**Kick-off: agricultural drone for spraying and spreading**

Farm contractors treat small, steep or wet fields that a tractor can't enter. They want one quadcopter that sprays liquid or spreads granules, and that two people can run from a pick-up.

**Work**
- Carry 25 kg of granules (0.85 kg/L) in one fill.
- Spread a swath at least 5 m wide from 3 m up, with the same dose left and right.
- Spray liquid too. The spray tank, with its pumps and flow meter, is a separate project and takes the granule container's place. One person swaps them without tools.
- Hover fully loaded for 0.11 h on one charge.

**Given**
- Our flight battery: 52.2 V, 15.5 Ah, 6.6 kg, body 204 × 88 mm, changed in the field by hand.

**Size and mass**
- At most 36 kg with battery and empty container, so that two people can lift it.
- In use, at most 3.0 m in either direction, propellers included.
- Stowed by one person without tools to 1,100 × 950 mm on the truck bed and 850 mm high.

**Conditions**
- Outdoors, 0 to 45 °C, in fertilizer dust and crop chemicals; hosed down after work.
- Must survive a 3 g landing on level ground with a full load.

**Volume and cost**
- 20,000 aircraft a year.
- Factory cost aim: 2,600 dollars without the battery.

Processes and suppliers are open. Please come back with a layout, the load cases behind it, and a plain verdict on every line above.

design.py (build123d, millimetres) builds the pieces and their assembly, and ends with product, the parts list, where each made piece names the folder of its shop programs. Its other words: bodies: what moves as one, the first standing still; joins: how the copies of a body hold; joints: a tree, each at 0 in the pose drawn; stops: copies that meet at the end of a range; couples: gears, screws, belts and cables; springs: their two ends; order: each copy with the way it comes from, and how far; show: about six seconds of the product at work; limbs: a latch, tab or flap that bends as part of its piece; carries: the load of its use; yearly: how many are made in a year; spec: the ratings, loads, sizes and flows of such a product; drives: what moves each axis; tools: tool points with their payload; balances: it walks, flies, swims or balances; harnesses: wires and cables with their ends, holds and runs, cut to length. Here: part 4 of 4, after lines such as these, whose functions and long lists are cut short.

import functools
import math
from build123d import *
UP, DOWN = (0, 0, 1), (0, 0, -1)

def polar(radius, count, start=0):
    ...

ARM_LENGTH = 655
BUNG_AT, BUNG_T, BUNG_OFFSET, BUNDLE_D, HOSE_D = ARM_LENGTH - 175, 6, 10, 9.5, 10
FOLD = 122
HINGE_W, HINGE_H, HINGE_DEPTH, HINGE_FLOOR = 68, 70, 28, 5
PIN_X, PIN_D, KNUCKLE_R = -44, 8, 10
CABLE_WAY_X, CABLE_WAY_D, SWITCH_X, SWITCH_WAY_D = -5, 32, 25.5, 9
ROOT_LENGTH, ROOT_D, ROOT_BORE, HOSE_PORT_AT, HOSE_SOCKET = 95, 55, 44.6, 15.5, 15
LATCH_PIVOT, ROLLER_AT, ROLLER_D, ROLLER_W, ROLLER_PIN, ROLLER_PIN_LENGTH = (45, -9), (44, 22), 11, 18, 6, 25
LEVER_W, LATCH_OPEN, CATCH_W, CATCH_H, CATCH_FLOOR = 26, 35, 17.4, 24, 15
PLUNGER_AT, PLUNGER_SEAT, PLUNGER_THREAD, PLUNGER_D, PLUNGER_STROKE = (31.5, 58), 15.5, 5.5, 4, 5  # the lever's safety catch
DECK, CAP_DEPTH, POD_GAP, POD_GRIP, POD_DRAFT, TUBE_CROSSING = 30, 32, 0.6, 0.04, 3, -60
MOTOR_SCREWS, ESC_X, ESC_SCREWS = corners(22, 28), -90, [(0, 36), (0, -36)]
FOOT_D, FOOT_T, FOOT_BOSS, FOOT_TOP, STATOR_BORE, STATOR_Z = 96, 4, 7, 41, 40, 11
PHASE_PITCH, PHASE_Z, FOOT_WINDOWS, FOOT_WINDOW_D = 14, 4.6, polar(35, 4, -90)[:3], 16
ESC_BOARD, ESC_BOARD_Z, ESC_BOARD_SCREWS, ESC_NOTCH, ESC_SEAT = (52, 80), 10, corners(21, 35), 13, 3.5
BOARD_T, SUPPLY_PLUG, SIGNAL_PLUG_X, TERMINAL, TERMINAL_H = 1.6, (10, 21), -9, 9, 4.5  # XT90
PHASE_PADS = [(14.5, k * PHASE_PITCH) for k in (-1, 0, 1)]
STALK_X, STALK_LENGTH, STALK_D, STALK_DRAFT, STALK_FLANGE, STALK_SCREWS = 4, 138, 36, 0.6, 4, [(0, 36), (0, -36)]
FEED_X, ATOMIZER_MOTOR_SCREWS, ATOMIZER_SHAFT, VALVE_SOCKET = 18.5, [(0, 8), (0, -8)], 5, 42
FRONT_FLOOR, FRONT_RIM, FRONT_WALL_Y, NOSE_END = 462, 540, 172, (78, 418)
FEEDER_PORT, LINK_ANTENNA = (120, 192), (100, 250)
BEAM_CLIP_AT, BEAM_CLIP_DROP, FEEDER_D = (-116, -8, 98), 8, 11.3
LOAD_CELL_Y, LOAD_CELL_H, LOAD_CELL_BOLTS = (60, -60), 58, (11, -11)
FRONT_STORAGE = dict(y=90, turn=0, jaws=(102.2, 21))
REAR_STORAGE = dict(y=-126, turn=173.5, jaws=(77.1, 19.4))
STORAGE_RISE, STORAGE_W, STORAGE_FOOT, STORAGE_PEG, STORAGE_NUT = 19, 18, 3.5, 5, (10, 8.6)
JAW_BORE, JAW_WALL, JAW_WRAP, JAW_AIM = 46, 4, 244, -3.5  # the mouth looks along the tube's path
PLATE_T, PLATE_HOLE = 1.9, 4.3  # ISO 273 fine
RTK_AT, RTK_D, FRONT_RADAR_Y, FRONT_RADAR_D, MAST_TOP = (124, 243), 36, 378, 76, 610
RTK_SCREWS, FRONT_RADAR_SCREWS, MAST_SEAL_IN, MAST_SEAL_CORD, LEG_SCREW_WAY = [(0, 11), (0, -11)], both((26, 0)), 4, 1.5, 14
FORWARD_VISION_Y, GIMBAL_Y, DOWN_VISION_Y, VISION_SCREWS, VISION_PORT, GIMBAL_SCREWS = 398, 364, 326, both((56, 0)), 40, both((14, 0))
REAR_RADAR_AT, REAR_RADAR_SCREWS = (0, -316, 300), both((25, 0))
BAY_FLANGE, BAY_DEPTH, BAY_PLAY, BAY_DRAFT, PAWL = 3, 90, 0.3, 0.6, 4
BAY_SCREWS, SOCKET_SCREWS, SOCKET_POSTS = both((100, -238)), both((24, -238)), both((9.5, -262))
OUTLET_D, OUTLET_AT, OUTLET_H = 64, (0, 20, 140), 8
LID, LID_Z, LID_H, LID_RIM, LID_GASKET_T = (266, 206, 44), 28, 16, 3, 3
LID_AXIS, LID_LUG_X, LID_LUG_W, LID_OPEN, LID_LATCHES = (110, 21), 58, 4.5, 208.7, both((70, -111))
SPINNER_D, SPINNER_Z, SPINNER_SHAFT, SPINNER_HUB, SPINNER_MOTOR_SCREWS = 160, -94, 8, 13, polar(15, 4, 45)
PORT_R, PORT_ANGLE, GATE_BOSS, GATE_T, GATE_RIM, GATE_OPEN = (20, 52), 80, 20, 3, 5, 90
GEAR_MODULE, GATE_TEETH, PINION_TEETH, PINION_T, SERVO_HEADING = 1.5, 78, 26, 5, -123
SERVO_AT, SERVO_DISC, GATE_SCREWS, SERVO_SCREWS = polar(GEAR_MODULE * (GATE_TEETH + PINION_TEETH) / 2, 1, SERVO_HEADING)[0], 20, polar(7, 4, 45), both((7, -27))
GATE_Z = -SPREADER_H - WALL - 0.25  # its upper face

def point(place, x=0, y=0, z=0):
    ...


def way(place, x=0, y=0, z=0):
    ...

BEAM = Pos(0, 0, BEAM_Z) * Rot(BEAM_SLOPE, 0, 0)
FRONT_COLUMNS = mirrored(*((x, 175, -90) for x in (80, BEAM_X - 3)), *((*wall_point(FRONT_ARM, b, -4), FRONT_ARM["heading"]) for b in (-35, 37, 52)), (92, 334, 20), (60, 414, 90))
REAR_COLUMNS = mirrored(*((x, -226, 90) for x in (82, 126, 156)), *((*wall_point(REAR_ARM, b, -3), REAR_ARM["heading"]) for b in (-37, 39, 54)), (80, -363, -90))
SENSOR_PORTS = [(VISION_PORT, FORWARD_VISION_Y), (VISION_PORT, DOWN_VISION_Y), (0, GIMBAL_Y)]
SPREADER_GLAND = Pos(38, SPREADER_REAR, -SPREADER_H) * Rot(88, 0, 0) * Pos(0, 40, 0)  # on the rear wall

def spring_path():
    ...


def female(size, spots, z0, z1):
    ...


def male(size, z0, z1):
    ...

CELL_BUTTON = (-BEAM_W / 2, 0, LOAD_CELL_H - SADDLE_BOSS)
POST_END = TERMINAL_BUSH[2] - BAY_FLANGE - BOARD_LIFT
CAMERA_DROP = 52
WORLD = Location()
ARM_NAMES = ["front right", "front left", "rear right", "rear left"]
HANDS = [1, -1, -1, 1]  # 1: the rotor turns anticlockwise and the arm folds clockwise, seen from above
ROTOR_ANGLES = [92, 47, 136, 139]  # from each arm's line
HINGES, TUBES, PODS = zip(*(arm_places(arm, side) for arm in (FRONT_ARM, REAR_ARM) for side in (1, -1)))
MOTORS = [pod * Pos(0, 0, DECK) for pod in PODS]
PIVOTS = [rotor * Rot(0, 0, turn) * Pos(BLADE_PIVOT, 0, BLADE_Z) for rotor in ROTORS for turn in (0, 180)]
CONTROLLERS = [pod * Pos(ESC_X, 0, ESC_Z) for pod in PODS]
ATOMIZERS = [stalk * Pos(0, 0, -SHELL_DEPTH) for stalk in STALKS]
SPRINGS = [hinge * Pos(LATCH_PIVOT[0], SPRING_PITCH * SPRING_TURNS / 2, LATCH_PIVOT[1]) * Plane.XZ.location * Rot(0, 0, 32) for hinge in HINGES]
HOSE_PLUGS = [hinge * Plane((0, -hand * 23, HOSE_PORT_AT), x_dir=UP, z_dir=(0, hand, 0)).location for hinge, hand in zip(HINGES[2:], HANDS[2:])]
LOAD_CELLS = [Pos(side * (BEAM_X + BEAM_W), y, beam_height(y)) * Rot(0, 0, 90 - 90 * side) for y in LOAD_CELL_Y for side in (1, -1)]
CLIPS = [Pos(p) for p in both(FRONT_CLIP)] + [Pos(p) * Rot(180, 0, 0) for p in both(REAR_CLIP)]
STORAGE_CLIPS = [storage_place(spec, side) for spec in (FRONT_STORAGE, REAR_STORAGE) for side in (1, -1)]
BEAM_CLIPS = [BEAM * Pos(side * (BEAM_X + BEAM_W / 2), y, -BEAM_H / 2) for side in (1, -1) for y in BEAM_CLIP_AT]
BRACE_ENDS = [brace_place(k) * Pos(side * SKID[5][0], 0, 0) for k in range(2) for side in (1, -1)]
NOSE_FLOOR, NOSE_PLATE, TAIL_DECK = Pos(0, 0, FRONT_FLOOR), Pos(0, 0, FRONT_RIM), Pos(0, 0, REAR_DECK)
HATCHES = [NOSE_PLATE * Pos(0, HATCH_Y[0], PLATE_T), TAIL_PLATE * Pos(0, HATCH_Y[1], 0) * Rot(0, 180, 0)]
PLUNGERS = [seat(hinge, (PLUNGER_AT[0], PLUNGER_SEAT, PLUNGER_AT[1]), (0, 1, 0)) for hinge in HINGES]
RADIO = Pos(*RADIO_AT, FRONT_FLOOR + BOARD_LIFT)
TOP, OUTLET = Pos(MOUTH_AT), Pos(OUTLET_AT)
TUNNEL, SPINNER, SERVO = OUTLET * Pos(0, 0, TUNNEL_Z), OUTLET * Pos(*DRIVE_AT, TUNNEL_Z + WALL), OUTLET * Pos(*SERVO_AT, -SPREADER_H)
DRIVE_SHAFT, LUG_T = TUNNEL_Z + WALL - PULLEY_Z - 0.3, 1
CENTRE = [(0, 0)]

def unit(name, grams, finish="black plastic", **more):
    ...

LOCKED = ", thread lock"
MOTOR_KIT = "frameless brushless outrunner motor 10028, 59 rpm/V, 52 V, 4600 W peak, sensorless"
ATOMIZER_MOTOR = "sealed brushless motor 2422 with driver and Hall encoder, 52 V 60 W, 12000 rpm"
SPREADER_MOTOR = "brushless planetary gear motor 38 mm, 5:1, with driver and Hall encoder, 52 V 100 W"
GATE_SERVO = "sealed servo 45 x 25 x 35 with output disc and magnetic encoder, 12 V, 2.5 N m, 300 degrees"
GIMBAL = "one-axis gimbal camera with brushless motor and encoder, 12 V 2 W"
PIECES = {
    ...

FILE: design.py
    "Thermal pad": unit("insulating thermal pad 56 x 19 x 1, 6 W/mK", 3, "grey rubber", material="silicone"),
    "Hose plug": unit("snap-in quick-connect plug for a 16 mm hole, push-in for 10 x 8 hose", 8, material="acetal (POM)"),
    "Motor stator": unit(MOTOR_KIT, 880, "copper"),
    "Motor rotor": unit(MOTOR_KIT, 340, "black paint"),
    "Atomizer motor": unit(ATOMIZER_MOTOR, 55, threads=female(3, ATOMIZER_MOTOR_SCREWS, 0, 7)),
    "Atomizer motor shaft": unit(ATOMIZER_MOTOR, 3.4, "stainless steel", threads=female(3, CENTRE, -14, -5)),
    "Shut-off valve": unit("solenoid valve 12 V 2 W, normally closed, FKM seat, push-in fitting for 10 mm hose", 38),
    "Spreader motor": unit(SPREADER_MOTOR, 230, threads=female(3, SPINNER_MOTOR_SCREWS, 0, 7)),
    "Spreader motor shaft": unit(SPREADER_MOTOR, 9, "stainless steel", threads=female(4, CENTRE, -DRIVE_SHAFT, 9 - DRIVE_SHAFT)),
    "Gate servo": unit(GATE_SERVO, 62, threads=female(3, SERVO_SCREWS, 0, 7)),
    "Gate servo shaft": unit(GATE_SERVO, 5, "aluminium", threads=female(3, GATE_SCREWS, -3, 2)),
    "Spreader socket": unit("M12 panel socket, 5 poles", 10, threads=male(12, 0, -8)),
    "Socket nut": unit("lock nut M12 x 1", 2, "stainless steel", threads=female(12, CENTRE, 0, 3)),
    "Arm switch": unit("Hall switch M5, 3.3 V", 5, "stainless steel", threads=male(5, 0, 20)),
    "Load cell": unit("load cell 30 kg, full bridge", 70, "black paint", material="aluminium 6061-T6",
                      threads=[{**female(5, CENTRE, 0, 0)[0], "from": [0, y, 0], "to": [7, y, 0]} for y in LOAD_CELL_BOLTS]
                      + female(4, [CELL_BUTTON[:2]], CELL_BUTTON[2], CELL_BUTTON[2] - 9)),
    "Battery": unit("lithium flight battery 14S 52.2 V 15.5 Ah with power switch, fuse, BMS protection, thermistor and CAN port", 6600, "#4b4e55 plastic"),
    "Battery socket": unit("floating blade socket 60 V 200 A, 400 A for 10 s, with two M6 posts and CAN contacts on a lead", 110, threads=female(6, SOCKET_POSTS, POST_END, 2)),
    "Forward stereo camera": unit("binocular vision module with two LED lamps, 12 V 5 W", 95, threads=female(3, VISION_SCREWS, 0, -7)),
    "Downward stereo camera": unit("binocular vision module, 12 V 2 W", 80, threads=female(3, VISION_SCREWS, 0, -7)),
    "Gimbal motor": unit(GIMBAL, 50, threads=female(3, GIMBAL_SCREWS, 0, -7)),
    "Gimbal camera": unit(GIMBAL, 35),
    "Radio unit": unit("RTK receiver and video link with four antenna ports, 12 V 5 W", 45, "aluminium"),
    "RTK antenna": unit("helical RTK antenna", 40, "#9fa7b3 plastic", threads=female(3, RTK_SCREWS, 0, 7)),
    "Link antenna": unit("2.4 / 5.8 GHz rod antenna with M6 stud", 16, threads=male(6, 0, 8)),
    "Front radar": unit("phased-array radar, 12 V 6 W", 260, "#9fa7b3 plastic", threads=female(3, FRONT_RADAR_SCREWS, 0, 7)),
    "Rear radar": unit("rear and downward radar, 12 V 4 W", 170, threads=female(3, REAR_RADAR_SCREWS, 0, -7)),
}


# ---------------------------------------------------------------- bodies, joints and order of assembly

def some(name, count, k=0):
    """The k-th run of so many copies."""
    return [f"{name}-{k * count + n + 1}" for n in range(count)]


def screws(use, count, k=0):
    return some(f"{use} screw{LOCKED}", count, k)


def put(names, direction=None, travel=40):
    return {"put": [names] if isinstance(names, str) else names, **({"from": direction, "travel": travel} if direction else {})}


def led(names, *path):
    """A step whose way in has corners, given from the place outward."""
    return {**put(names), "path": path}


def group(name, *steps):
    return {"group": name, "steps": list(steps)}


def hinge_joint(name, on, place, axis=UP, **more):
    return {"name": name, "type": "hinge", "on": on, "moves": name, "at": point(place), "axis": way(place, *axis), **more}


def stowed(k):
    """Latch open, and both blades laid along the arm; the rear ones lie between the hopper and the front arm. The tube spreads the storage clip's jaws."""
    name, (aside, first, second) = ARM_NAMES[k], [(-5, 90, -90), (5, 90, -90), (0, 90, -95.1), (0, 95.1, -90)][k]
    return {f"{name} plunger": PLUNGER_STROKE, f"{name} latch": LATCH_OPEN, f"{name} rotor": 90 - ROTOR_ANGLES[k] + aside, f"{name} blade 1": first, f"{name} blade 2": second,
            f"{name} jaw 1": JAW_SPREAD, f"{name} jaw 2": JAW_SPREAD}


ROOTS = ["Arm root A-1", "Arm root B-1", "Arm root B-2", "Arm root A-2"]
ARM_TUBES = ["Front arm tube-1", "Front arm tube-2", "Rear right arm tube-1", "Rear left arm tube-1"]
STORAGE_NAMES = some("Front storage clip", 2) + some("Rear storage clip", 2)
BLADE_SWING = (107, 107)  # until the leading or the trailing edge meets the clamp spacer
JAW_ROOT, JAW_SPREAD = (-22.5, 11), 6  # where a storage clip's jaw bends, from the middle of its bore, and how far the passing tube turns it
bodies, joints, joins, stops, drives, springs, limbs = {"frame": []}, [], [], [], [], [], []
hinge_steps, arm_steps, propeller_steps = [], [], []

for k, (name, hand, hinge, pod) in enumerate(zip(ARM_NAMES, HANDS, HINGES, PODS)):
    n, root, tube = k + 1, ROOTS[k], ARM_TUBES[k]
    arm, latch, plunger, rotor = (f"{name} {part}" for part in ("arm", "latch", "plunger", "rotor"))
    base, cap = (f"{name.split()[0].title()} motor {half}-{k % 2 + 1}" for half in ("base", "cap"))
    blades = some("Propeller blade CCW" if hand > 0 else "Propeller blade CW", 2, k // 2)
    bushes, outer, inner, plates, bolts, nuts = (some(piece, 2, k) for piece in ("Hinge bush", "Bearing outer ring", "Bearing inner ring", "Clamp plate", "Pivot bolt", "Pivot nut"))
    washers, limiters, terminals = some("Friction washer", 4, k), some("Compression limiter", 6, k), some("Phase terminal", 3, k)
    up, down, out, over, under = way(pod, z=1), way(pod, z=-1), way(hinge, z=1), way(hinge, y=hand), way(hinge, y=-hand)

    bodies[arm] = [root, tube, base, cap, *bushes, *outer, *limiters, *terminals, *some("Phase washer", 3, k), *screws("Phase", 3, k)]
    bodies[arm] += [*screws("Motor", 4, k), *screws("Case", 2, k), *screws("Controller", 4, k), *(f"{piece}-{n}" for piece in (
        "Arm magnet", "Catch pin", "Cross bolt", "Cross bolt nut", "Cable bung", "Controller case", "Controller gasket", "Lead seal", "Thermal pad", "Controller board", "Motor foot", "Motor stator"))]
    bodies[latch] = [f"Latch lever-{n}", f"Latch roller-{n}", f"Roller pin-{n}", f"Roller nut-{n}", f"Safety plunger-{n}"]
    bodies[plunger] = [f"Safety plunger pin-{n}"]
    bodies[rotor] = [*(f"{piece}-{n}" for piece in ("Motor bell", "Motor rotor", "Motor shaft", "Bearing spacer", "Shaft washer", "Clamp spacer")),
                     *inner, *plates, *bolts, *nuts, *washers, *screws("Shaft", 1, k), *screws("Clamp", 4, k)]
    # Epoxy in the arm root, retaining compound in the motor; the thermal pad holds by its own tack
    joins += [[tube, root, "glue"], [f"Arm magnet-{n}", root, "glue"], [f"Cable bung-{n}", tube, "press"],
              [f"Thermal pad-{n}", f"Controller case-{n}", "glue"], [f"Motor stator-{n}", f"Motor foot-{n}", "glue"], [f"Motor rotor-{n}", f"Motor bell-{n}", "glue"],
              [f"Motor shaft-{n}", f"Motor bell-{n}", "glue"], [f"Catch pin-{n}", root, "press"],
              *([terminal, f"Controller board-{n}", "solder"] for terminal in terminals),
              *([f"{use} grommet-{n}", f"{name.split()[0].title()} frame-1", "press"] for use in ("Arm", "Switch")),
              *([bush, root, "press"] for bush in bushes), *([ring, f"Motor foot-{n}", "press"] for ring in outer), *([ring, f"Motor shaft-{n}", "press"] for ring in inner)]

    (x, y), (u, v) = (FRONT_STORAGE, REAR_STORAGE)[k // 2]["jaws"], JAW_ROOT
    for jaw, s in ((1, 1), (2, -1)):
        low, high = sorted((y + s * v, y + s * JAW_BORE))
        limbs.append({"name": f"{name} jaw {jaw}", "of": STORAGE_NAMES[k], "box": [(x + u - JAW_WALL, low, -STORAGE_W), (x + JAW_BORE, high, STORAGE_W)],
                      "at": point(STORAGE_CLIPS[k], x + u, y + s * v), "axis": way(STORAGE_CLIPS[k], z=s), "range": [0, JAW_SPREAD]})

    first = stowed(k) if k >= 2 else {**stowed(k + 2), f"{ARM_NAMES[k + 2]} arm": FOLD, **stowed(k)}  # the rear arm folds in before the front one
    # The latch holds a spread arm, and the storage clip a folded one
    joints += [hinge_joint(latch, "frame", hinge * Pos(LATCH_PIVOT[0], 0, LATCH_PIVOT[1]), (0, 1, 0), range=[0, LATCH_OPEN], after={plunger: PLUNGER_STROKE}),
               {**hinge_joint(plunger, latch, PLUNGERS[k], range=[0, PLUNGER_STROKE], holds_by=[f"Safety plunger-{n}", f"Safety plunger pin-{n}"]), "type": "slide"},
               hinge_joint(arm, "frame", hinge * Pos(PIN_X, 0, 0), (0, -1, 0), range=[0, FOLD], after=first, holds_by=[f"Latch roller-{n}", root]),
               hinge_joint(rotor, arm, MOTORS[k] * Pos(0, 0, STATOR_Z))]
    stops += [{"joint": arm, "at": end, "between": [root, f"Hinge base-{n}"]} for end in (0, FOLD)]
    stops += [{"joint": latch, "at": 0, "between": [f"Latch roller-{n}", root]}, {"joint": latch, "at": LATCH_OPEN, "between": [f"Latch lever-{n}", f"Hinge base-{n}"]}]
    for j, blade in enumerate(blades):
        fold, swing = f"{name} blade {j + 1}", sorted((hand * BLADE_SWING[0], -hand * BLADE_SWING[1]))
        bodies[fold] = [blade, f"Blade bush-{2 * k + j + 1}"]
        joins.append([bodies[fold][1], blade, "press"])
        propeller_steps.append(group(fold, put(blade), put(bodies[fold][1], up)))
        joints.append(hinge_joint(fold, rotor, PIVOTS[2 * k + j], range=swing, holds_by=[washers[2 * j], blade]))  # the pivot nut sets the friction
        stops += [{"joint": fold, "at": end, "between": [blade, f"Clamp spacer-{n}"]} for end in swing]
    drives.append({"joint": rotor, "by": [f"Motor stator-{n}", f"Motor rotor-{n}"], "rated": 9, "peak": 17, "speed": 15000})
    springs.append({"copy": f"Latch spring-{n}", "from": ["frame", point(SPRINGS[k], *spring_path()[2] @ 1)], "to": [latch, point(SPRINGS[k], *spring_path()[0] @ 0)]})

    atomizer_steps = []
    if k >= 2:
        j, disc = k - 2, f"{name.split()[1]} atomizer"
        stalk, shell, floor, motor, shaft, valve, plug = (f"{piece}-{j + 1}" for piece in (
            "Stalk", "Atomizer shell", "Atomizer base", "Atomizer motor", "Atomizer motor shaft", "Shut-off valve", "Hose plug"))
        bodies[arm] += [stalk, shell, floor, motor, valve, plug, *some("Stalk screw", 2, j), *some("Shell screw", 2, j), *screws("Atomizer", 2, j)]
        bodies[disc] = [f"Atomizer disc-{j + 1}", shaft, *screws("Disc", 1, j)]
        joins += [[shell, stalk, "weld"], [valve, floor, "glue"], [plug, root, "snap"]]  # the weld is ultrasonic
        joints.append(hinge_joint(disc, arm, ATOMIZERS[j]))
        drives.append({"joint": disc, "by": [motor, shaft], "rated": 0.04, "peak": 0.08, "speed": 72000})
        atomizer_steps = [
            group(f"{disc} drive", put(floor), put([motor, shaft], up), put(screws("Atomizer", 2, j), down), put(valve, up)),
            group(f"{disc} stalk", put(stalk), put(shell, down)), put(f"@{disc} stalk", down), put(some("Stalk screw", 2, j), down, 220),
            put(f"@{disc} drive", down, 70), put(some("Shell screw", 2, j), down), put(f"Atomizer disc-{j + 1}", down), put(screws("Disc", 1, j), down), put(plug, under)]

    hinge_steps += [put(f"Switch grommet-{n}", out), put(f"Hinge base-{n}", out), put(screws("Hinge", 4, k), out), put(f"Arm grommet-{n}", out), put(f"Arm switch-{n}", out)]
    arm_steps += [
        group(f"{name} bell", put(f"Motor bell-{n}"), put(f"Motor rotor-{n}", down), put(f"Motor shaft-{n}", up, 60)),
        group(f"{name} motor", put(f"Motor foot-{n}"), put([outer[1], inner[1]], down, 50), put(f"Bearing spacer-{n}", down), put([outer[0], inner[0]], down),
              put(f"Motor stator-{n}", up, 50), put(f"@{name} bell", up, 60), put(f"Shaft washer-{n}", down), put(screws("Shaft", 1, k), down)),
        group(f"{name} board", put(f"Controller board-{n}"), put(terminals, down)),
        # Motor and controller lie upside down in one nest while the phase leads are screwed on, and the motor base is set on both
        group(f"{name} controller", put(f"Controller case-{n}"), put(f"Thermal pad-{n}", down), put(f"@{name} board", down), put(screws("Controller", 4, k), down),
              put(f"Lead seal-{n}", down), put(some("Phase washer", 3, k), down), put(screws("Phase", 3, k), down), put(f"Controller gasket-{n}", down)),
        group(f"{name} drive", put(base), put([f"@{name} controller", f"@{name} motor"], up)),
        group(arm, put(root), put(f"Arm magnet-{n}", way(hinge, z=-1)), put([bushes[0], f"Catch pin-{n}"], way(hinge, y=1)), put(bushes[1], way(hinge, y=-1)), put(tube, out, 80),
              put(f"Cross bolt-{n}", over, 70), put(f"Cross bolt nut-{n}", under), put(f"Cable bung-{n}", out, 220), put(cap, down),
              put(f"@{name} drive", up), put(limiters, down, 70), put(screws("Motor", 4, k) + screws("Case", 2, k), down, 80), *atomizer_steps),
        put(f"@{arm}", out), put(f"Hinge pin-{n}", over, 80), put(f"Hinge washer-{n}", under), put(f"Hinge nut-{n}", under),
        group(latch, put(f"Latch lever-{n}"), put(f"Latch roller-{n}", way(hinge, x=-1)), put(f"Roller pin-{n}", over), put(f"Roller nut-{n}", under)),
        put(f"Latch spring-{n}", way(hinge, x=1, z=0.4), 25), led(f"@{latch}", way(hinge, x=2, z=0.5), way(hinge, x=28)), put(f"Latch pin-{n}", way(hinge, y=1), 60),
        put(f"Latch washer-{n}", way(hinge, y=-1), 20), put(f"Latch nut-{n}", way(hinge, y=-1), 20), put([f"Safety plunger-{n}", f"Safety plunger pin-{n}"], way(hinge, y=1))]
    propeller_steps += [
        group(f"{name} propeller", put(plates[0]), put(bolts, down), put(washers[::2], up), put([f"@{name} blade {j}" for j in (1, 2)], up), put(washers[1::2], up), put(f"Clamp spacer-{n}", up),
              put(plates[1], up), put(nuts, up)),
        put(f"@{name} propeller", up), put(screws("Clamp", 4, k), up)]

SPINDLE_OUTER, SPINDLE_INNER = (some(f"Spindle bearing {ring} ring", 2) for ring in ("outer", "inner"))
PINION_OPEN = GATE_OPEN * GATE_TEETH / PINION_TEETH
bodies.update({"spreader disc": ["Spreader disc-1", "Spreader spindle-1", "Pulley-1", "Stirrer pin-1", "Dust slinger-1", *SPINDLE_INNER, *screws("Spreader disc", 1)],
               "spreader motor": ["Spreader motor shaft-1", "Pulley-2", "Pulley washer-1", *screws("Pulley", 1)],
               "spreader gate": ["Spreader gate-1"], "gate servo": ["Gate pinion-1", "Gate servo shaft-1", *screws("Gate", 4)],
               "camera tilt": ["Gimbal camera-1"], "lid": ["Lid-1"], "turn button 1": ["Turn button-1"], "turn button 2": ["Turn button-2"]})
couples = [{"follows": "spreader disc", "drive": "spreader motor", "between": ["Pulley-1", "Pulley-2"], "belt": "Belt-1"},
           {"follows": "spreader gate", "drive": "gate servo", "ratio": PINION_TEETH / GATE_TEETH, "between": ["Spreader gate-1", "Gate pinion-1"]}]
joints += [hinge_joint("spreader motor", "frame", SPINNER), hinge_joint("spreader disc", "frame", TUNNEL),
           hinge_joint("gate servo", "frame", SERVO, range=[0, PINION_OPEN]), hinge_joint("spreader gate", "frame", OUTLET * Pos(0, 0, GATE_Z), DOWN, range=[0, GATE_OPEN]),
           hinge_joint("camera tilt", "frame", Pos(20, GIMBAL_Y, FRONT_FLOOR - CAMERA_DROP), (-1, 0, 0), range=[0, 90]),
           *(hinge_joint(f"turn button {j + 1}", "frame", TOP * Pos(*p, LID_Z + LID_RIM), holds_by=[f"Wave washer-{j + 1}", f"Turn button-{j + 1}"]) for j, p in enumerate(LID_LATCHES)),
           # Both turn buttons hold the lid shut; open, it lies on the nose cover by its weight
           hinge_joint("lid", "frame", TOP * Pos(0, *LID_AXIS), (-1, 0, 0), range=[0, LID_OPEN], after={"turn button 1": 90, "turn button 2": 90}, holds_by=["Turn button-1", "Lid-1"])]
stops += [{"joint": "lid", "at": LID_OPEN, "between": ["Lid-1", "Nose cover-1"]}, {"joint": "lid", "at": 0, "between": ["Lid-1", "Lid gasket-1"]}]
drives += [{"joint": "spreader motor", "by": ["Spreader motor-1", "Spreader motor shaft-1"], "rated": 0.6, "peak": 1.5, "speed": 7800},
           {"joint": "gate servo", "by": ["Gate servo-1", "Gate servo shaft-1"], "rated": 0.8, "peak": 2.5, "speed": 300},
           {"joint": "camera tilt", "by": ["Gimbal motor-1", "Gimbal camera-1"], "rated": 0.02, "peak": 0.05, "speed": 90}]
joins += [*([nut, "Nose plate-1", "press"] for nut in some("Clinch nut", 4)), *([insert, "Hopper-1", "stake"] for insert in some("Hopper insert", 8)),
          *([piece, skid, how] for k, skid in enumerate(("Right skid-1", "Left skid-1")) for name, how in (("Leg insert", "press"), ("Skid foot", "glue")) for piece in some(name, 2, k)),
          *(["Hopper-1", saddle, "rests"] for saddle in some("Hopper saddle", 4)), *([grommet, "Front frame-1", "snap"] for grommet in some("Grommet", 2)),
          *([clip, beam, "snap"] for k, beam in enumerate(("Right beam-1", "Left beam-1")) for clip in some("Beam clip", 3, k)),
          *([f"Beam pin-{k + 1}", piece, "press"] for k in range(8) for piece in (("Right beam-1", "Left beam-1")[k // 4], ("Front frame-1", "Rear frame-1")[k // 2 % 2])),
          *([nut, plate, "press"] for k, plate in enumerate(("Nose plate-1", "Tail plate-1")) for nut in some("Hatch nut", 8, k)),
          *([plug, "Nose plate-1", "snap"] for plug in some("Blanking plug", 2)), *([seal, "Tail plate-1", "glue"] for seal in some("Feeder seal", 2)),
          ["Nose plate-1", "Front frame-1", "glue"], ["Tail plate-1", "Rear frame-1", "glue"],  # flange sealant, beside their screws
          ["Membrane vent-1", "Hatch-1", "snap"], ["Hatch grommet-1", "Hatch-2", "snap"], ["Lid gasket-1", "Lid collar-1", "glue"],
          *([bush, "Power board-1", "solder"] for bush in some("Terminal bush", 2)),
          *([ring, "Belt case-1", "press"] for ring in SPINDLE_OUTER), *([ring, "Spreader spindle-1", "glue"] for ring in SPINDLE_INNER),
          *([piece, "Spreader spindle-1", "press"] for piece in ("Stirrer pin-1", "Dust slinger-1")), ["Gate retaining ring-1", "Spreader floor-1", "clamp"],
          ["Battery-1", "Battery bay-1", "snap"]]  # two sprung pawls, which the battery's handle draws in

RIGHT, LEFT = (1, 0, 0), (-1, 0, 0)
order = [
    put("Front frame-1"), put("Right beam-1", RIGHT), put(screws("Beam", 4, 0), RIGHT), put("Rear frame-1", DOWN, 100), put(screws("Beam", 4, 1), RIGHT),
    put("Left beam-1", LEFT), put(screws("Beam", 8, 1), LEFT), put(some("Beam pin", 4), RIGHT), put(some("Beam pin", 4, 1), LEFT), *hinge_steps,
    *(step for k, (out, back) in enumerate([(RIGHT, LEFT), (LEFT, RIGHT)] * 2) for step in (
        put(f"Load cell-{k + 1}", out), put(screws("Scale", 2, k), back))), put(some("Hopper saddle", 4), UP), put(screws("Saddle", 4), UP),
    *(step for k, (name, clip) in enumerate(zip(ARM_NAMES, STORAGE_CLIPS)) for step in (
        group(f"{name} clip", put(STORAGE_NAMES[k]), put(f"Storage nut-{k + 1}", way(clip, z=1))), put(f"@{name} clip", way(clip, x=1)), put(f"Storage bolt-{k + 1}", way(clip, x=-1)))),
    put("Battery bay-1", UP, 60), put(screws("Bay", 2), UP), put("Socket gasket-1", UP), put("Battery socket-1", UP), put(screws("Socket", 2), UP),
    group("power board", put("Power board-1"), put(some("Terminal bush", 2), UP)), put("@power board", DOWN, 90),
    put("Payload board-1", DOWN, 90), put(screws("Board", 8, 1), DOWN, 90), put(some("Terminal washer", 2), DOWN, 90), put(some("Terminal screw", 2), DOWN, 90),
    put(some("Board damper", 4), UP, 90), put(["Distribution board-1", "Avionics board-1"], UP, 90), put(screws("Board", 8), UP, 90),
    put(["Forward stereo camera-1", "Downward stereo camera-1"], DOWN), put(["Gimbal motor-1", "Gimbal camera-1"], DOWN), put("Radio unit-1", UP, 90), put(screws("Floor", 8), UP, 90),
    put(some("Link antenna", 2), DOWN), put(some("Stud nut" + LOCKED, 2), UP, 90), put(some("Beam clip", 6), way(BEAM, z=-1)), put(some("Grommet", 2), DOWN), *arm_steps,
    put(some("Cable clip", 2), UP, 70), put(screws("Clip", 2), UP, 70), put(some("Cable clip", 2, 1), DOWN, 70), put(screws("Clip", 2, 1), DOWN, 70),
    group("nose plate", put("Nose plate-1"), put(some("Clinch nut", 4) + some("Hatch nut", 8), DOWN), put(["Radar O-ring-1", *some("Antenna O-ring", 2)], UP),
          put(["Front radar-1", *some("RTK antenna", 2)], UP), put(screws("Mast", 6), DOWN)),
    put("@nose plate", UP), put(screws("Plate", len(FRONT_COLUMNS)), UP),
    put("Hatch gasket-1", UP), put("Hatch-1", UP), put(screws("Hatch", 8), UP), put("Membrane vent-1", UP),
    group("tail plate", put("Tail plate-1"), put(some("Hatch nut", 8, 1), UP)), put("@tail plate", DOWN),
    put(screws("Plate", len(REAR_COLUMNS), 1), DOWN), put(some("Feeder seal", 2), DOWN),
    group("tail hatch", put("Hatch-2"), put("Hatch grommet-1", DOWN)), put("Hatch gasket-2", DOWN), put("@tail hatch", DOWN), put(screws("Hatch", 8, 1), DOWN),
    group("belly", put("Belly cover-1"), put("Rear radar-1", DOWN), put(some("Belly washer", 2), UP, 100), put(some("Belly screw", 2), UP, 100)),
    put("@belly", DOWN, 60), put(some("Cover washer", 4, 2), DOWN, 60), put(some("Cover screw", 4, 2), DOWN, 60),
    *(step for k, skid in enumerate(("Right skid", "Left skid")) for step in (
        group(skid.lower(), put(f"{skid}-1"), put(some("Leg insert", 2, k), UP), put(some("Skid foot", 2, k), DOWN)), put(f"@{skid.lower()}", DOWN, 100))),

    put(screws("Leg", 4), UP, 70), put(some("Blanking plug", 2), UP), put(some("Cross brace", 2), DOWN), put(some("Brace sleeve", 4), way(BRACE_ENDS[0], z=1)),
    put(some("Brace bolt", 4), way(BRACE_ENDS[0], z=1)), put(some("Brace nut", 4), way(BRACE_ENDS[0], z=-1)),
    put("Nose cover-1", UP, 110), put("Tail cover-1", UP, 70), put(some("Cover washer", 8), UP, 80), put(some("Cover screw", 8), UP, 80),
    group("spindle", put("Spreader spindle-1"), put("Dust slinger-1", UP, 60), put("Stirrer pin-1", RIGHT)),
    group("belt drive", put("Belt case-1"), put([SPINDLE_OUTER[0], SPINDLE_INNER[0]], DOWN), put([SPINDLE_OUTER[1], SPINDLE_INNER[1]], UP), put("@spindle", UP, 80),
          put(["Spreader motor-1", "Spreader motor shaft-1"], UP), put(screws("Drive", 4), DOWN), put(some("Pulley", 2), DOWN, 50), {**put("Belt-1"), "in_place": "wound"},
          put("Pulley washer-1", DOWN), put(screws("Pulley", 1), DOWN)),  # the belt slides on with both pulleys
    group("spreader drives", put("Spreader floor-1"), put("@belt drive", UP, 60), put(some("Belt case screw", 3), UP, 80), put(["Gate servo-1", "Gate servo shaft-1"], UP),
          put(screws("Drive", 2, 2), DOWN), put("Spreader gate-1", DOWN), put("Gate retaining ring-1", DOWN), put("Gate pinion-1", DOWN), put(screws("Gate", 4), DOWN)),
    group("collar", put("Lid collar-1"), put("Lid gasket-1", UP)),
    group("spreader head", put("Spreader head-1"), put("Spreader socket-1", way(SPREADER_GLAND, z=1)), led("Socket nut-1", way(SPREADER_GLAND, z=-10), (0, 0, -50))),
    group("hopper", put("Hopper-1"), put(some("Hopper insert", 4), UP), put(some("Hopper insert", 4, 1), DOWN), put("@spreader head", DOWN),
          put(screws("Hopper", 4, 1), DOWN, 70), put("@spreader drives", DOWN, 60), put(some("Spreader screw", 4), DOWN), put("Spreader disc-1", DOWN), put(screws("Spreader disc", 1), DOWN),
          put("@collar", UP), put(screws("Hopper", 4), UP), put("Lid-1", UP), put("Lid hinge screw-1", RIGHT, 20), put("Lid hinge screw-2", LEFT, 20),
          led("Lid hinge nut-1", (-15, 0, 0), (0, 40, 0)), led("Lid hinge nut-2", (15, 0, 0), (0, 40, 0)), put(some("Turn button", 2), UP), put(some("Wave washer", 2), UP),
          put(some("Turn button screw", 2), UP), led(some("Turn button nut", 2), (0, 0, -10), (0, -50, 0))),
    put("@hopper", UP, 560), *propeller_steps, put("Battery-1", UP, 250)]


# ---------------------------------------------------------------- wiring
# VBAT  52.2 V from the battery (switch, fuse and BMS inside), 130 A in a loaded hover and 360 A for seconds: power board, then by two feeders to the distribution board; 32 A to each arm
# VAUX  52.2 V through a 7 A fuse on each of these boards: 0.5 A to the avionics board, 4.6 A to the payload board
# +12VA, +12VB  1 A each, from two converters on each signal board: cameras, gimbal, radio, radars, valves and gate servo; +3V3S: load cells and arm switches
# The flight controller has a third converter of its own, which leaves the board by no plug; the battery reports to it over the CAN bus
# Rotor motors: each on its own speed controller by three phase leads on screw terminals; power and the opto-coupled throttle and telemetry are plugged into it
# Atomizer motors (driver inside) and valves: payload board, rear arm harnesses. Spreader motor and gate servo (drivers inside): payload board, right feeder, M12 socket
# Load cells: the scale amplifier of the nearer signal board, in the feeders. Arm switches: an input of the nearer signal board. The battery's button cuts all drives

def socket(board, ref, **more):
    return {"board": board, "ref": ref, **more}


def lead(copy, place, at, out, by="lead", row=(1, 0, 0), **more):
    return {"on": copy, "by": by, "at": point(place, *at), "out": way(place, *out), "row": way(place, *row), **more}


def wires(start, end, size, *cores):
    """Each core is net, first pin, second pin, colour, amps."""
    gauge, insulation = size.split()
    return [[net, f"{start}.{a}", f"{end}.{b}", f"{gauge} {colour} {insulation}", amps] for net, a, b, colour, amps in cores]


def pin_to_pin(nets, amps=0.01):
    colours = ["red", "white", "green", "yellow", "blue", "grey", "orange"]
    return [(net, k + 1, k + 1, "black" if net == "GND" else colours[k], amps if k == 0 or net == "GND" else 0.01) for k, net in enumerate(nets.split())]


def cable(kind, d, start, end, cores=()):
    return {"kind": kind, "d": d, "from": start, "to": end, **({"cores": [[net, str(a), str(b), *rest] for net, a, b, *rest in cores]} if cores else {})}


def covered(cover, *run):
    return {"via": list(run), "cover": cover}


def link(name, after, a, b, *path, cores=(), size="AWG28 silicone", cover="twisted", kind=None):
    """A harness of one run (its length, then its points), of twisted wires or of one (kind, diameter) of cable."""
    inside = {"cables": [cable(*kind, "a", "b", cores)]} if kind else {"wires": wires("a", "b", size, *cores)}
    run = ["a", *path, "b"]
    return {"name": name, "after": after, "ends": {"a": a, "b": b}, "runs": [covered(cover, *run) if len(cores) > 2 else run], **inside}


POWER, DISTRIBUTION, AVIONICS, PAYLOAD = (f"{use} board-1" for use in ("Power", "Distribution", "Avionics", "Payload"))
ARM_AMPS, PHASE_AMPS, CELL_CABLE, COAX, THREADED = 32, 45, ("4x0.08 screened cable", 2.8), ("coax 1.13", 1.13), {"fitted_in_place": True}
harnesses = []

for k, (name, hinge, tube, pod) in enumerate(zip(ARM_NAMES, HINGES, TUBES, PODS)):
    n, j, s, rear, title = k + 1, k % 2, (1, -1)[k % 2], k >= 2, name.capitalize()
    side, signal_board, controller = "RL"[j], PAYLOAD if rear else AVIONICS, f"Controller board-{n}"
    ends = {"power": socket(POWER if rear else DISTRIBUTION, f"J{4 + j}", **THREADED), "signal": socket(signal_board, f"J{2 + j}", **THREADED),
            "controller": socket(controller, "J1", after=controller), "throttle": socket(controller, "J5", after=controller, **THREADED)}
    holds = {"clip": {"by": f"Cable clip-{n}", "at": point(CLIPS[k]), "along": (s, 0, 0)},
             "bung": {"by": f"Cable bung-{n}", "at": point(tube, s * BUNG_OFFSET, 0, BUNG_AT + BUNG_T / 2), "along": way(tube, z=1)}}
    slack = [point(tube, s * x, -y, 70 + 47 * i) for i, (x, y) in enumerate(polar(15, 4) * 2)]  # two loose turns, for folding
    runs = [["power", 38 if rear else 54, "clip"], ["signal", 105 if rear else 95, "clip"],
            covered("braid", "clip", 622 if rear else 610, point(hinge, CABLE_WAY_X, 0, -HINGE_DEPTH), point(tube, s * 11, 0, 20), *slack, "bung"),
            ["bung", 120, point(pod, ESC_X - 50, -s * 10, 10), point(pod, ESC_X - 16, 0, -13), "controller"],
            ["bung", 115, point(pod, ESC_X - 50, s * 14, -6), point(pod, ESC_X - 20, 0, 4), point(pod, ESC_X + SIGNAL_PLUG_X, 0, 20), "throttle"]]
    cores = wires("power", "controller", "AWG12 silicone", ("VBAT", 2, 2, "red", ARM_AMPS), ("GND", 1, 1, "black", ARM_AMPS))
    cores += wires("signal", "throttle", "AWG26 silicone", (f"PWM{n}>THROTTLE", 1, 1, "white", 0.01), ("TELEMETRY", 2, 2, "yellow", 0.01), ("GND>SIGNAL_GND", 3, 3, "black", 0.01))
    if rear:
        atomizer, motor, valve = ATOMIZERS[j], f"Atomizer motor-{j + 1}", f"Shut-off valve-{j + 1}"
        ends |= {"disc": lead(motor, atomizer, (-12, 0, 14), LEFT, "solder", (0, 1, 0), pitch=1.5, after=motor),
                 "valve": lead(valve, atomizer, (-9.5, 0, VALVE_SOCKET), UP, "solder", (0, 1, 0), pitch=1.5, after=valve)}
        holds |= {"stalk": {"at": point(atomizer, -9.5, 0, 85), "along": way(atomizer, z=-1)}}
        runs += [covered("sleeve", "bung", 300, point(tube, s * 10, -12, ARM_LENGTH - 60), point(pod, STALK_X - 8, 0, -CAP_DEPTH), "stalk"),
                 ["stalk", 44, "valve"], ["stalk", 80, point(atomizer, -11, 0, 50), point(atomizer, -19, 0, 28), "disc"]]
        cores += wires("signal", "disc", "AWG26 silicone", (f"V_DISC_{side}", 4, 1, "red", 1.2), ("GND", 5, 2, "black", 1.2), (f"DISC_{side}", 6, 3, "green", 0.01))
        cores += wires("signal", "valve", "AWG26 silicone", ("+12VA", 7, 1, "orange", 0.17), (f"VALVE_{side}", 8, 2, "blue", 0.17))
        # The hose slides in the bung: it is drawn out of the shell to take the valve, then drawn back from the arm's root and pushed into the plug
        harnesses.append({"name": f"{title} hose", "after": f"Cable bung-{n}",
                          "ends": {"plug": lead(f"Hose plug-{j + 1}", HOSE_PLUGS[j], (0, 0, -HOSE_SOCKET), UP, "fitting", after=f"Hose plug-{j + 1}"),
                                   "valve": lead(valve, atomizer, (0, 0, VALVE_SOCKET), UP, "fitting", after=valve)},
                          "holds": {"bung": {**holds["bung"], "at": point(tube, -s * BUNG_OFFSET, 0, BUNG_AT + BUNG_T / 2)}},
                          "runs": [["plug", 498, point(HOSE_PLUGS[j], 10, 0, 21), point(tube, 0, 0, 90), point(tube, 0, 0, 250), point(tube, 0, 0, 400), "bung",
                                    357, point(tube, -s * 11, 10, ARM_LENGTH - 35), point(pod, STALK_X + 5, 0, -CAP_DEPTH), "valve"]],
                          "cables": [cable("black PU hose 10x8", HOSE_D, "plug", "valve")]})
    # Cable and hose go into the tube with their bung, and the cable is plugged into the controller as the drive is set on; only the frame's end waits for the clip
    harnesses.append({"name": f"{title} arm", "after": f"Cable clip-{n}", "ends": ends, "holds": holds, "runs": runs, "wires": cores})
    for m, (phase, colour) in enumerate(zip("UVW", ("red", "yellow", "blue"))):
        lug = lead(f"Phase terminal-{3 * k + m + 1}", CONTROLLERS[k], (*PHASE_PADS[m], ESC_BOARD_Z - TERMINAL_H), RIGHT, "ring M4", DOWN, after=f"Lead seal-{n}", **THREADED)
        harnesses.append(link(f"{title} phase {phase}", f"@{name} motor", lug, lead(f"Motor stator-{n}", MOTORS[k], (-44, PHASE_PADS[m][1], PHASE_Z), LEFT, row=(0, 1, 0)), 21,
                              cores=[(phase, 1, 1, colour, PHASE_AMPS)], size="AWG10 silicone"))
    harnesses.append(link(f"{title} switch", f"Cable clip-{n}", socket(signal_board, f"J{7 + j}", keyed="label", **THREADED),
                          lead(f"Arm switch-{n}", hinge, (SWITCH_X, 0, -HINGE_DEPTH), DOWN, pitch=1.1), 100 if rear else 110, point(hinge, SWITCH_X, 0, -HINGE_DEPTH - 28),
                          cores=pin_to_pin(f"+3V3S ARM_{side} GND"), cover="sleeve"))

for j, (s, title) in enumerate(((1, "Right"), (-1, "Left"))):
    ends = {"rear": socket(POWER, f"J{2 + j}"), "front": socket(DISTRIBUTION, f"J{2 + j}", **THREADED),
            "front scale": socket(AVIONICS, f"J{5 + j}"), "rear scale": socket(PAYLOAD, f"J{5 + j}"),
            **{f"{end} cell": lead(f"Load cell-{k + 1}", LOAD_CELLS[k], (3.5, 0, -10), DOWN) for end, k in (("front", j), ("rear", j + 2))}}
    holds = {**{f"clip {k + 1}": {"by": clip, "at": point(BEAM_CLIPS[3 * j + k], z=-BEAM_CLIP_DROP), "along": way(BEAM, y=1)} for k, clip in enumerate(some("Beam clip", 3, j))},
             "tail": {"at": (s * 104, -252, 372), "along": DOWN}, "nose": {"at": (s * FEEDER_PORT[0], FEEDER_PORT[1], FRONT_FLOOR + 8), "along": UP}}
    runs = [["rear", 59, "tail"], ["rear scale", 130, (s * 45, -295, 385), (s * 90, -268, 396), "tail"],
            covered("braid", "tail", 190, (s * 113, -221, 336), (s * 122, -160, 348), "clip 1", 110, "clip 2", 108, "clip 3", 130, (s * 136, 165, 424), "nose"),
            ["nose", 61, (s * 100, 195, 492), "front"], ["nose", 150, (s * 95, 205, 506), (s * 50, 245, 506), "front scale"], ["rear cell", 72, "clip 1"], ["front cell", 76, (s * 164, 66, 416), "clip 3"]]
    cables = [cable(*CELL_CABLE, f"{end} scale", f"{end} cell", pin_to_pin(f"+3V3S CELL_{title[0]}P CELL_{title[0]}N GND")) for end in ("front", "rear")]
    if s > 0:
        ends |= {"payload": socket(PAYLOAD, "J9"), "spreader": lead("Spreader socket-1", OUTLET * SPREADER_GLAND, (0, 0, 14), UP, "M12 5", after="@hopper")}
        runs += [["payload", 120, (58, -300, 382), (88, -270, 396), "tail"], ["clip 1", 360, (152, -65, 350), (110, -95, 220), (45, -125, 130), "spreader"]]
        cables += [cable("5x0.25 cable", 4.6, "payload", "spreader", pin_to_pin("V_SPIN GND +12VB SPIN GATE", 2))]
    else:
        ends |= {"avionics": socket(AVIONICS, "J4"), "payload": socket(PAYLOAD, "J4")}
        runs += [["payload", 130, (-58, -300, 382), (-88, -270, 396), "tail"], ["nose", 175, (-95, 203, 512), (-40, 242, 512), "avionics"]]
        cables += [cable("6x0.08 screened cable", 3.4, "avionics", "payload", pin_to_pin("CANH CANL GND PWM3 PWM4 TELEMETRY"))]
    harnesses.append({"name": f"{title} feeder", "after": f"Grommet-{j + 1}", "ends": ends, "holds": holds, "runs": runs, "cables": cables,
                      "wires": wires("rear", "front", "AWG10 silicone", ("VBAT", 2, 2, "red", ARM_AMPS), ("GND", 1, 1, "black", ARM_AMPS))})
    harnesses += [
        link(f"{title} link aerial", f"Link antenna-{j + 1}", lead("Radio unit-1", RADIO, (s * 23, -10, 12), UP, "U.FL", (0, 1, 0), exit=(s, 0, 0)),
             lead(f"Link antenna-{j + 1}", NOSE_FLOOR, (s * LINK_ANTENNA[0], LINK_ANTENNA[1], 8), UP), (140, 125)[j], (s * 70, 305, 490), (s * 80, 262, 486), kind=COAX),
        link(f"{title} RTK aerial", "@nose plate", lead("Radio unit-1", RADIO, (s * 23, -4, 12), UP, "U.FL", (0, 1, 0), exit=(s, 0, 0)),
             lead(f"RTK antenna-{j + 1}", NOSE_PLATE, (s * RTK_AT[0], RTK_AT[1], PLATE_T), DOWN), (165, 155)[j], (s * 70, 300, 515), kind=COAX)]

CAN, CAN_AND_VIDEO = "CANH CANL GND", "CANH CANL GND VIDEO GND"
for use, source, board, length, amps in (("Avionics", DISTRIBUTION, AVIONICS, 40, 0.5), ("Payload", POWER, PAYLOAD, 26, 4.6)):
    harnesses.append(link(f"{use} supply", board, socket(source, "J6", keyed="pin to pin, fits either way round"), socket(board, "J1"), length,
                          cores=[("VAUX>VBAT", 1, 1, "red", amps), ("GND", 2, 2, "black", amps)], size="AWG20 silicone"))
for port, (name, ref, bus, length, amps) in zip(SENSOR_PORTS, (("Forward stereo camera", "J9", CAN, 140, 0.42), ("Downward stereo camera", "J10", CAN, 50, 0.17),
                                                               ("Gimbal motor", "J11", CAN_AND_VIDEO, 100, 0.17))):
    harnesses.append(link(name, "Radio unit-1", socket(AVIONICS, ref, keyed="label"), lead(f"{name}-1", NOSE_FLOOR, (*port, 7), UP, f"JST GH {len(bus.split()) + 2}", keyed="label"), length,
                          cores=pin_to_pin(f"+12V_{ref} {bus}", amps)))
harnesses += [
    link("Radio", "Radio unit-1", socket(AVIONICS, "J12", keyed="label"), lead("Radio unit-1", RADIO, (-6, -5, 12), UP, "JST GH 7", keyed="label"), 50,
         cores=pin_to_pin(f"+12V_J12 {CAN_AND_VIDEO}", 0.42)),
    link("Front radar", "@nose plate", socket(AVIONICS, "J13"), lead("Front radar-1", NOSE_PLATE, (0, FRONT_RADAR_Y - 20, PLATE_T), DOWN, pitch=1.25), 115,
         cores=pin_to_pin(f"+12V_J13 {CAN}", 0.5)),
    link("Rear radar", "@tail hatch", socket(PAYLOAD, "J10", after=PAYLOAD), lead("Rear radar-1", WORLD, REAR_RADAR_AT, UP, "JST GH 5", **THREADED), 175,
         point(HATCHES[1], z=-14), point(HATCHES[1], z=12), cores=pin_to_pin(f"+12VA {CAN}", 0.33)),
    link("Battery data", PAYLOAD, socket(PAYLOAD, "J11", keyed="label", **THREADED), lead("Battery socket-1", TAIL_DECK, (0, SOCKET_POSTS[0][1] + 6, BAY_FLANGE), DOWN, pitch=1), 130,
         (-14, -295, 390), (0, -248, 398), (0, -236, 414), (0, -244, 422), (0, -254, 424), cores=pin_to_pin(CAN)),
    {"name": "Spreader", "after": "Socket nut-1",
     "ends": {"socket": lead("Spreader socket-1", OUTLET * SPREADER_GLAND, (0, 0, -8), DOWN, "solder", pitch=2),
              "motor": lead("Spreader motor-1", SPINNER, (19, 0, 26), RIGHT, "JST XH 3", UP), "servo": lead("Gate servo-1", SERVO, (0, -26, 35), UP, "JST PH 3")},
     "runs": [["socket", 85, point(SPINNER, 46, 8, 8), "motor"], ["socket", 110, point(SPINNER, 26, -18, 34), point(SPINNER, 0, -30, 34), "servo"]],
     "wires": wires("socket", "motor", "AWG24 silicone", ("V_SPIN", 1, 1, "red", 2), ("GND", 2, 2, "black", 2), ("SPIN", 4, 3, "yellow", 0.01))
     + wires("socket", "servo", "AWG26 silicone", ("+12VB", 3, 1, "orange", 0.7), ("GND", 2, 2, "black", 0.7), ("GATE", 5, 3, "blue", 0.01))}]


def running(turns):
    """Every rotor and disc after so many turns of the propellers."""
    return {**{f"{name} rotor": 360 * turns * hand for name, hand in zip(ARM_NAMES, HANDS)}, "spreader motor": -360 * turns, "right atomizer": 720 * turns, "left atomizer": -720 * turns}


product = {
    "name": "Agricultural spraying and spreading drone (quadcopter)",  # as fitted it spreads; spraying takes the tank with its pumps
    "yearly": 20000,
    "pieces": PIECES, "bodies": bodies, "joins": joins, "joints": joints, "couples": couples, "stops": stops, "springs": springs, "drives": drives, "harnesses": harnesses, "order": order,
    "limbs": limbs, "balances": True,
    "tools": [{"on": "Hopper-1", "at": point(OUTLET, y=-OUTLET_D / 2), "payload_kg": 25}],
    "carries": [{"on": ["Hopper-1"], "newtons": 245}],
    "spec": {"grams": 32000, "volts": 52.2, "watts": 6800, "run_hours": 0.11, "rpm": 1700, "use": "aircraft, outdoor", "celsius": [0, 45]},
    "show": [{"move": running(1), "seconds": 1.2, "steady": True},
             {"move": {**running(3), "gate servo": PINION_OPEN, "camera tilt": 90}, "seconds": 1.5, "steady": True},
             {"move": running(6), "seconds": 2, "steady": True},
             {"move": {**running(8), "gate servo": 0, "camera tilt": 0}, "seconds": 1.5, "steady": True}],
}
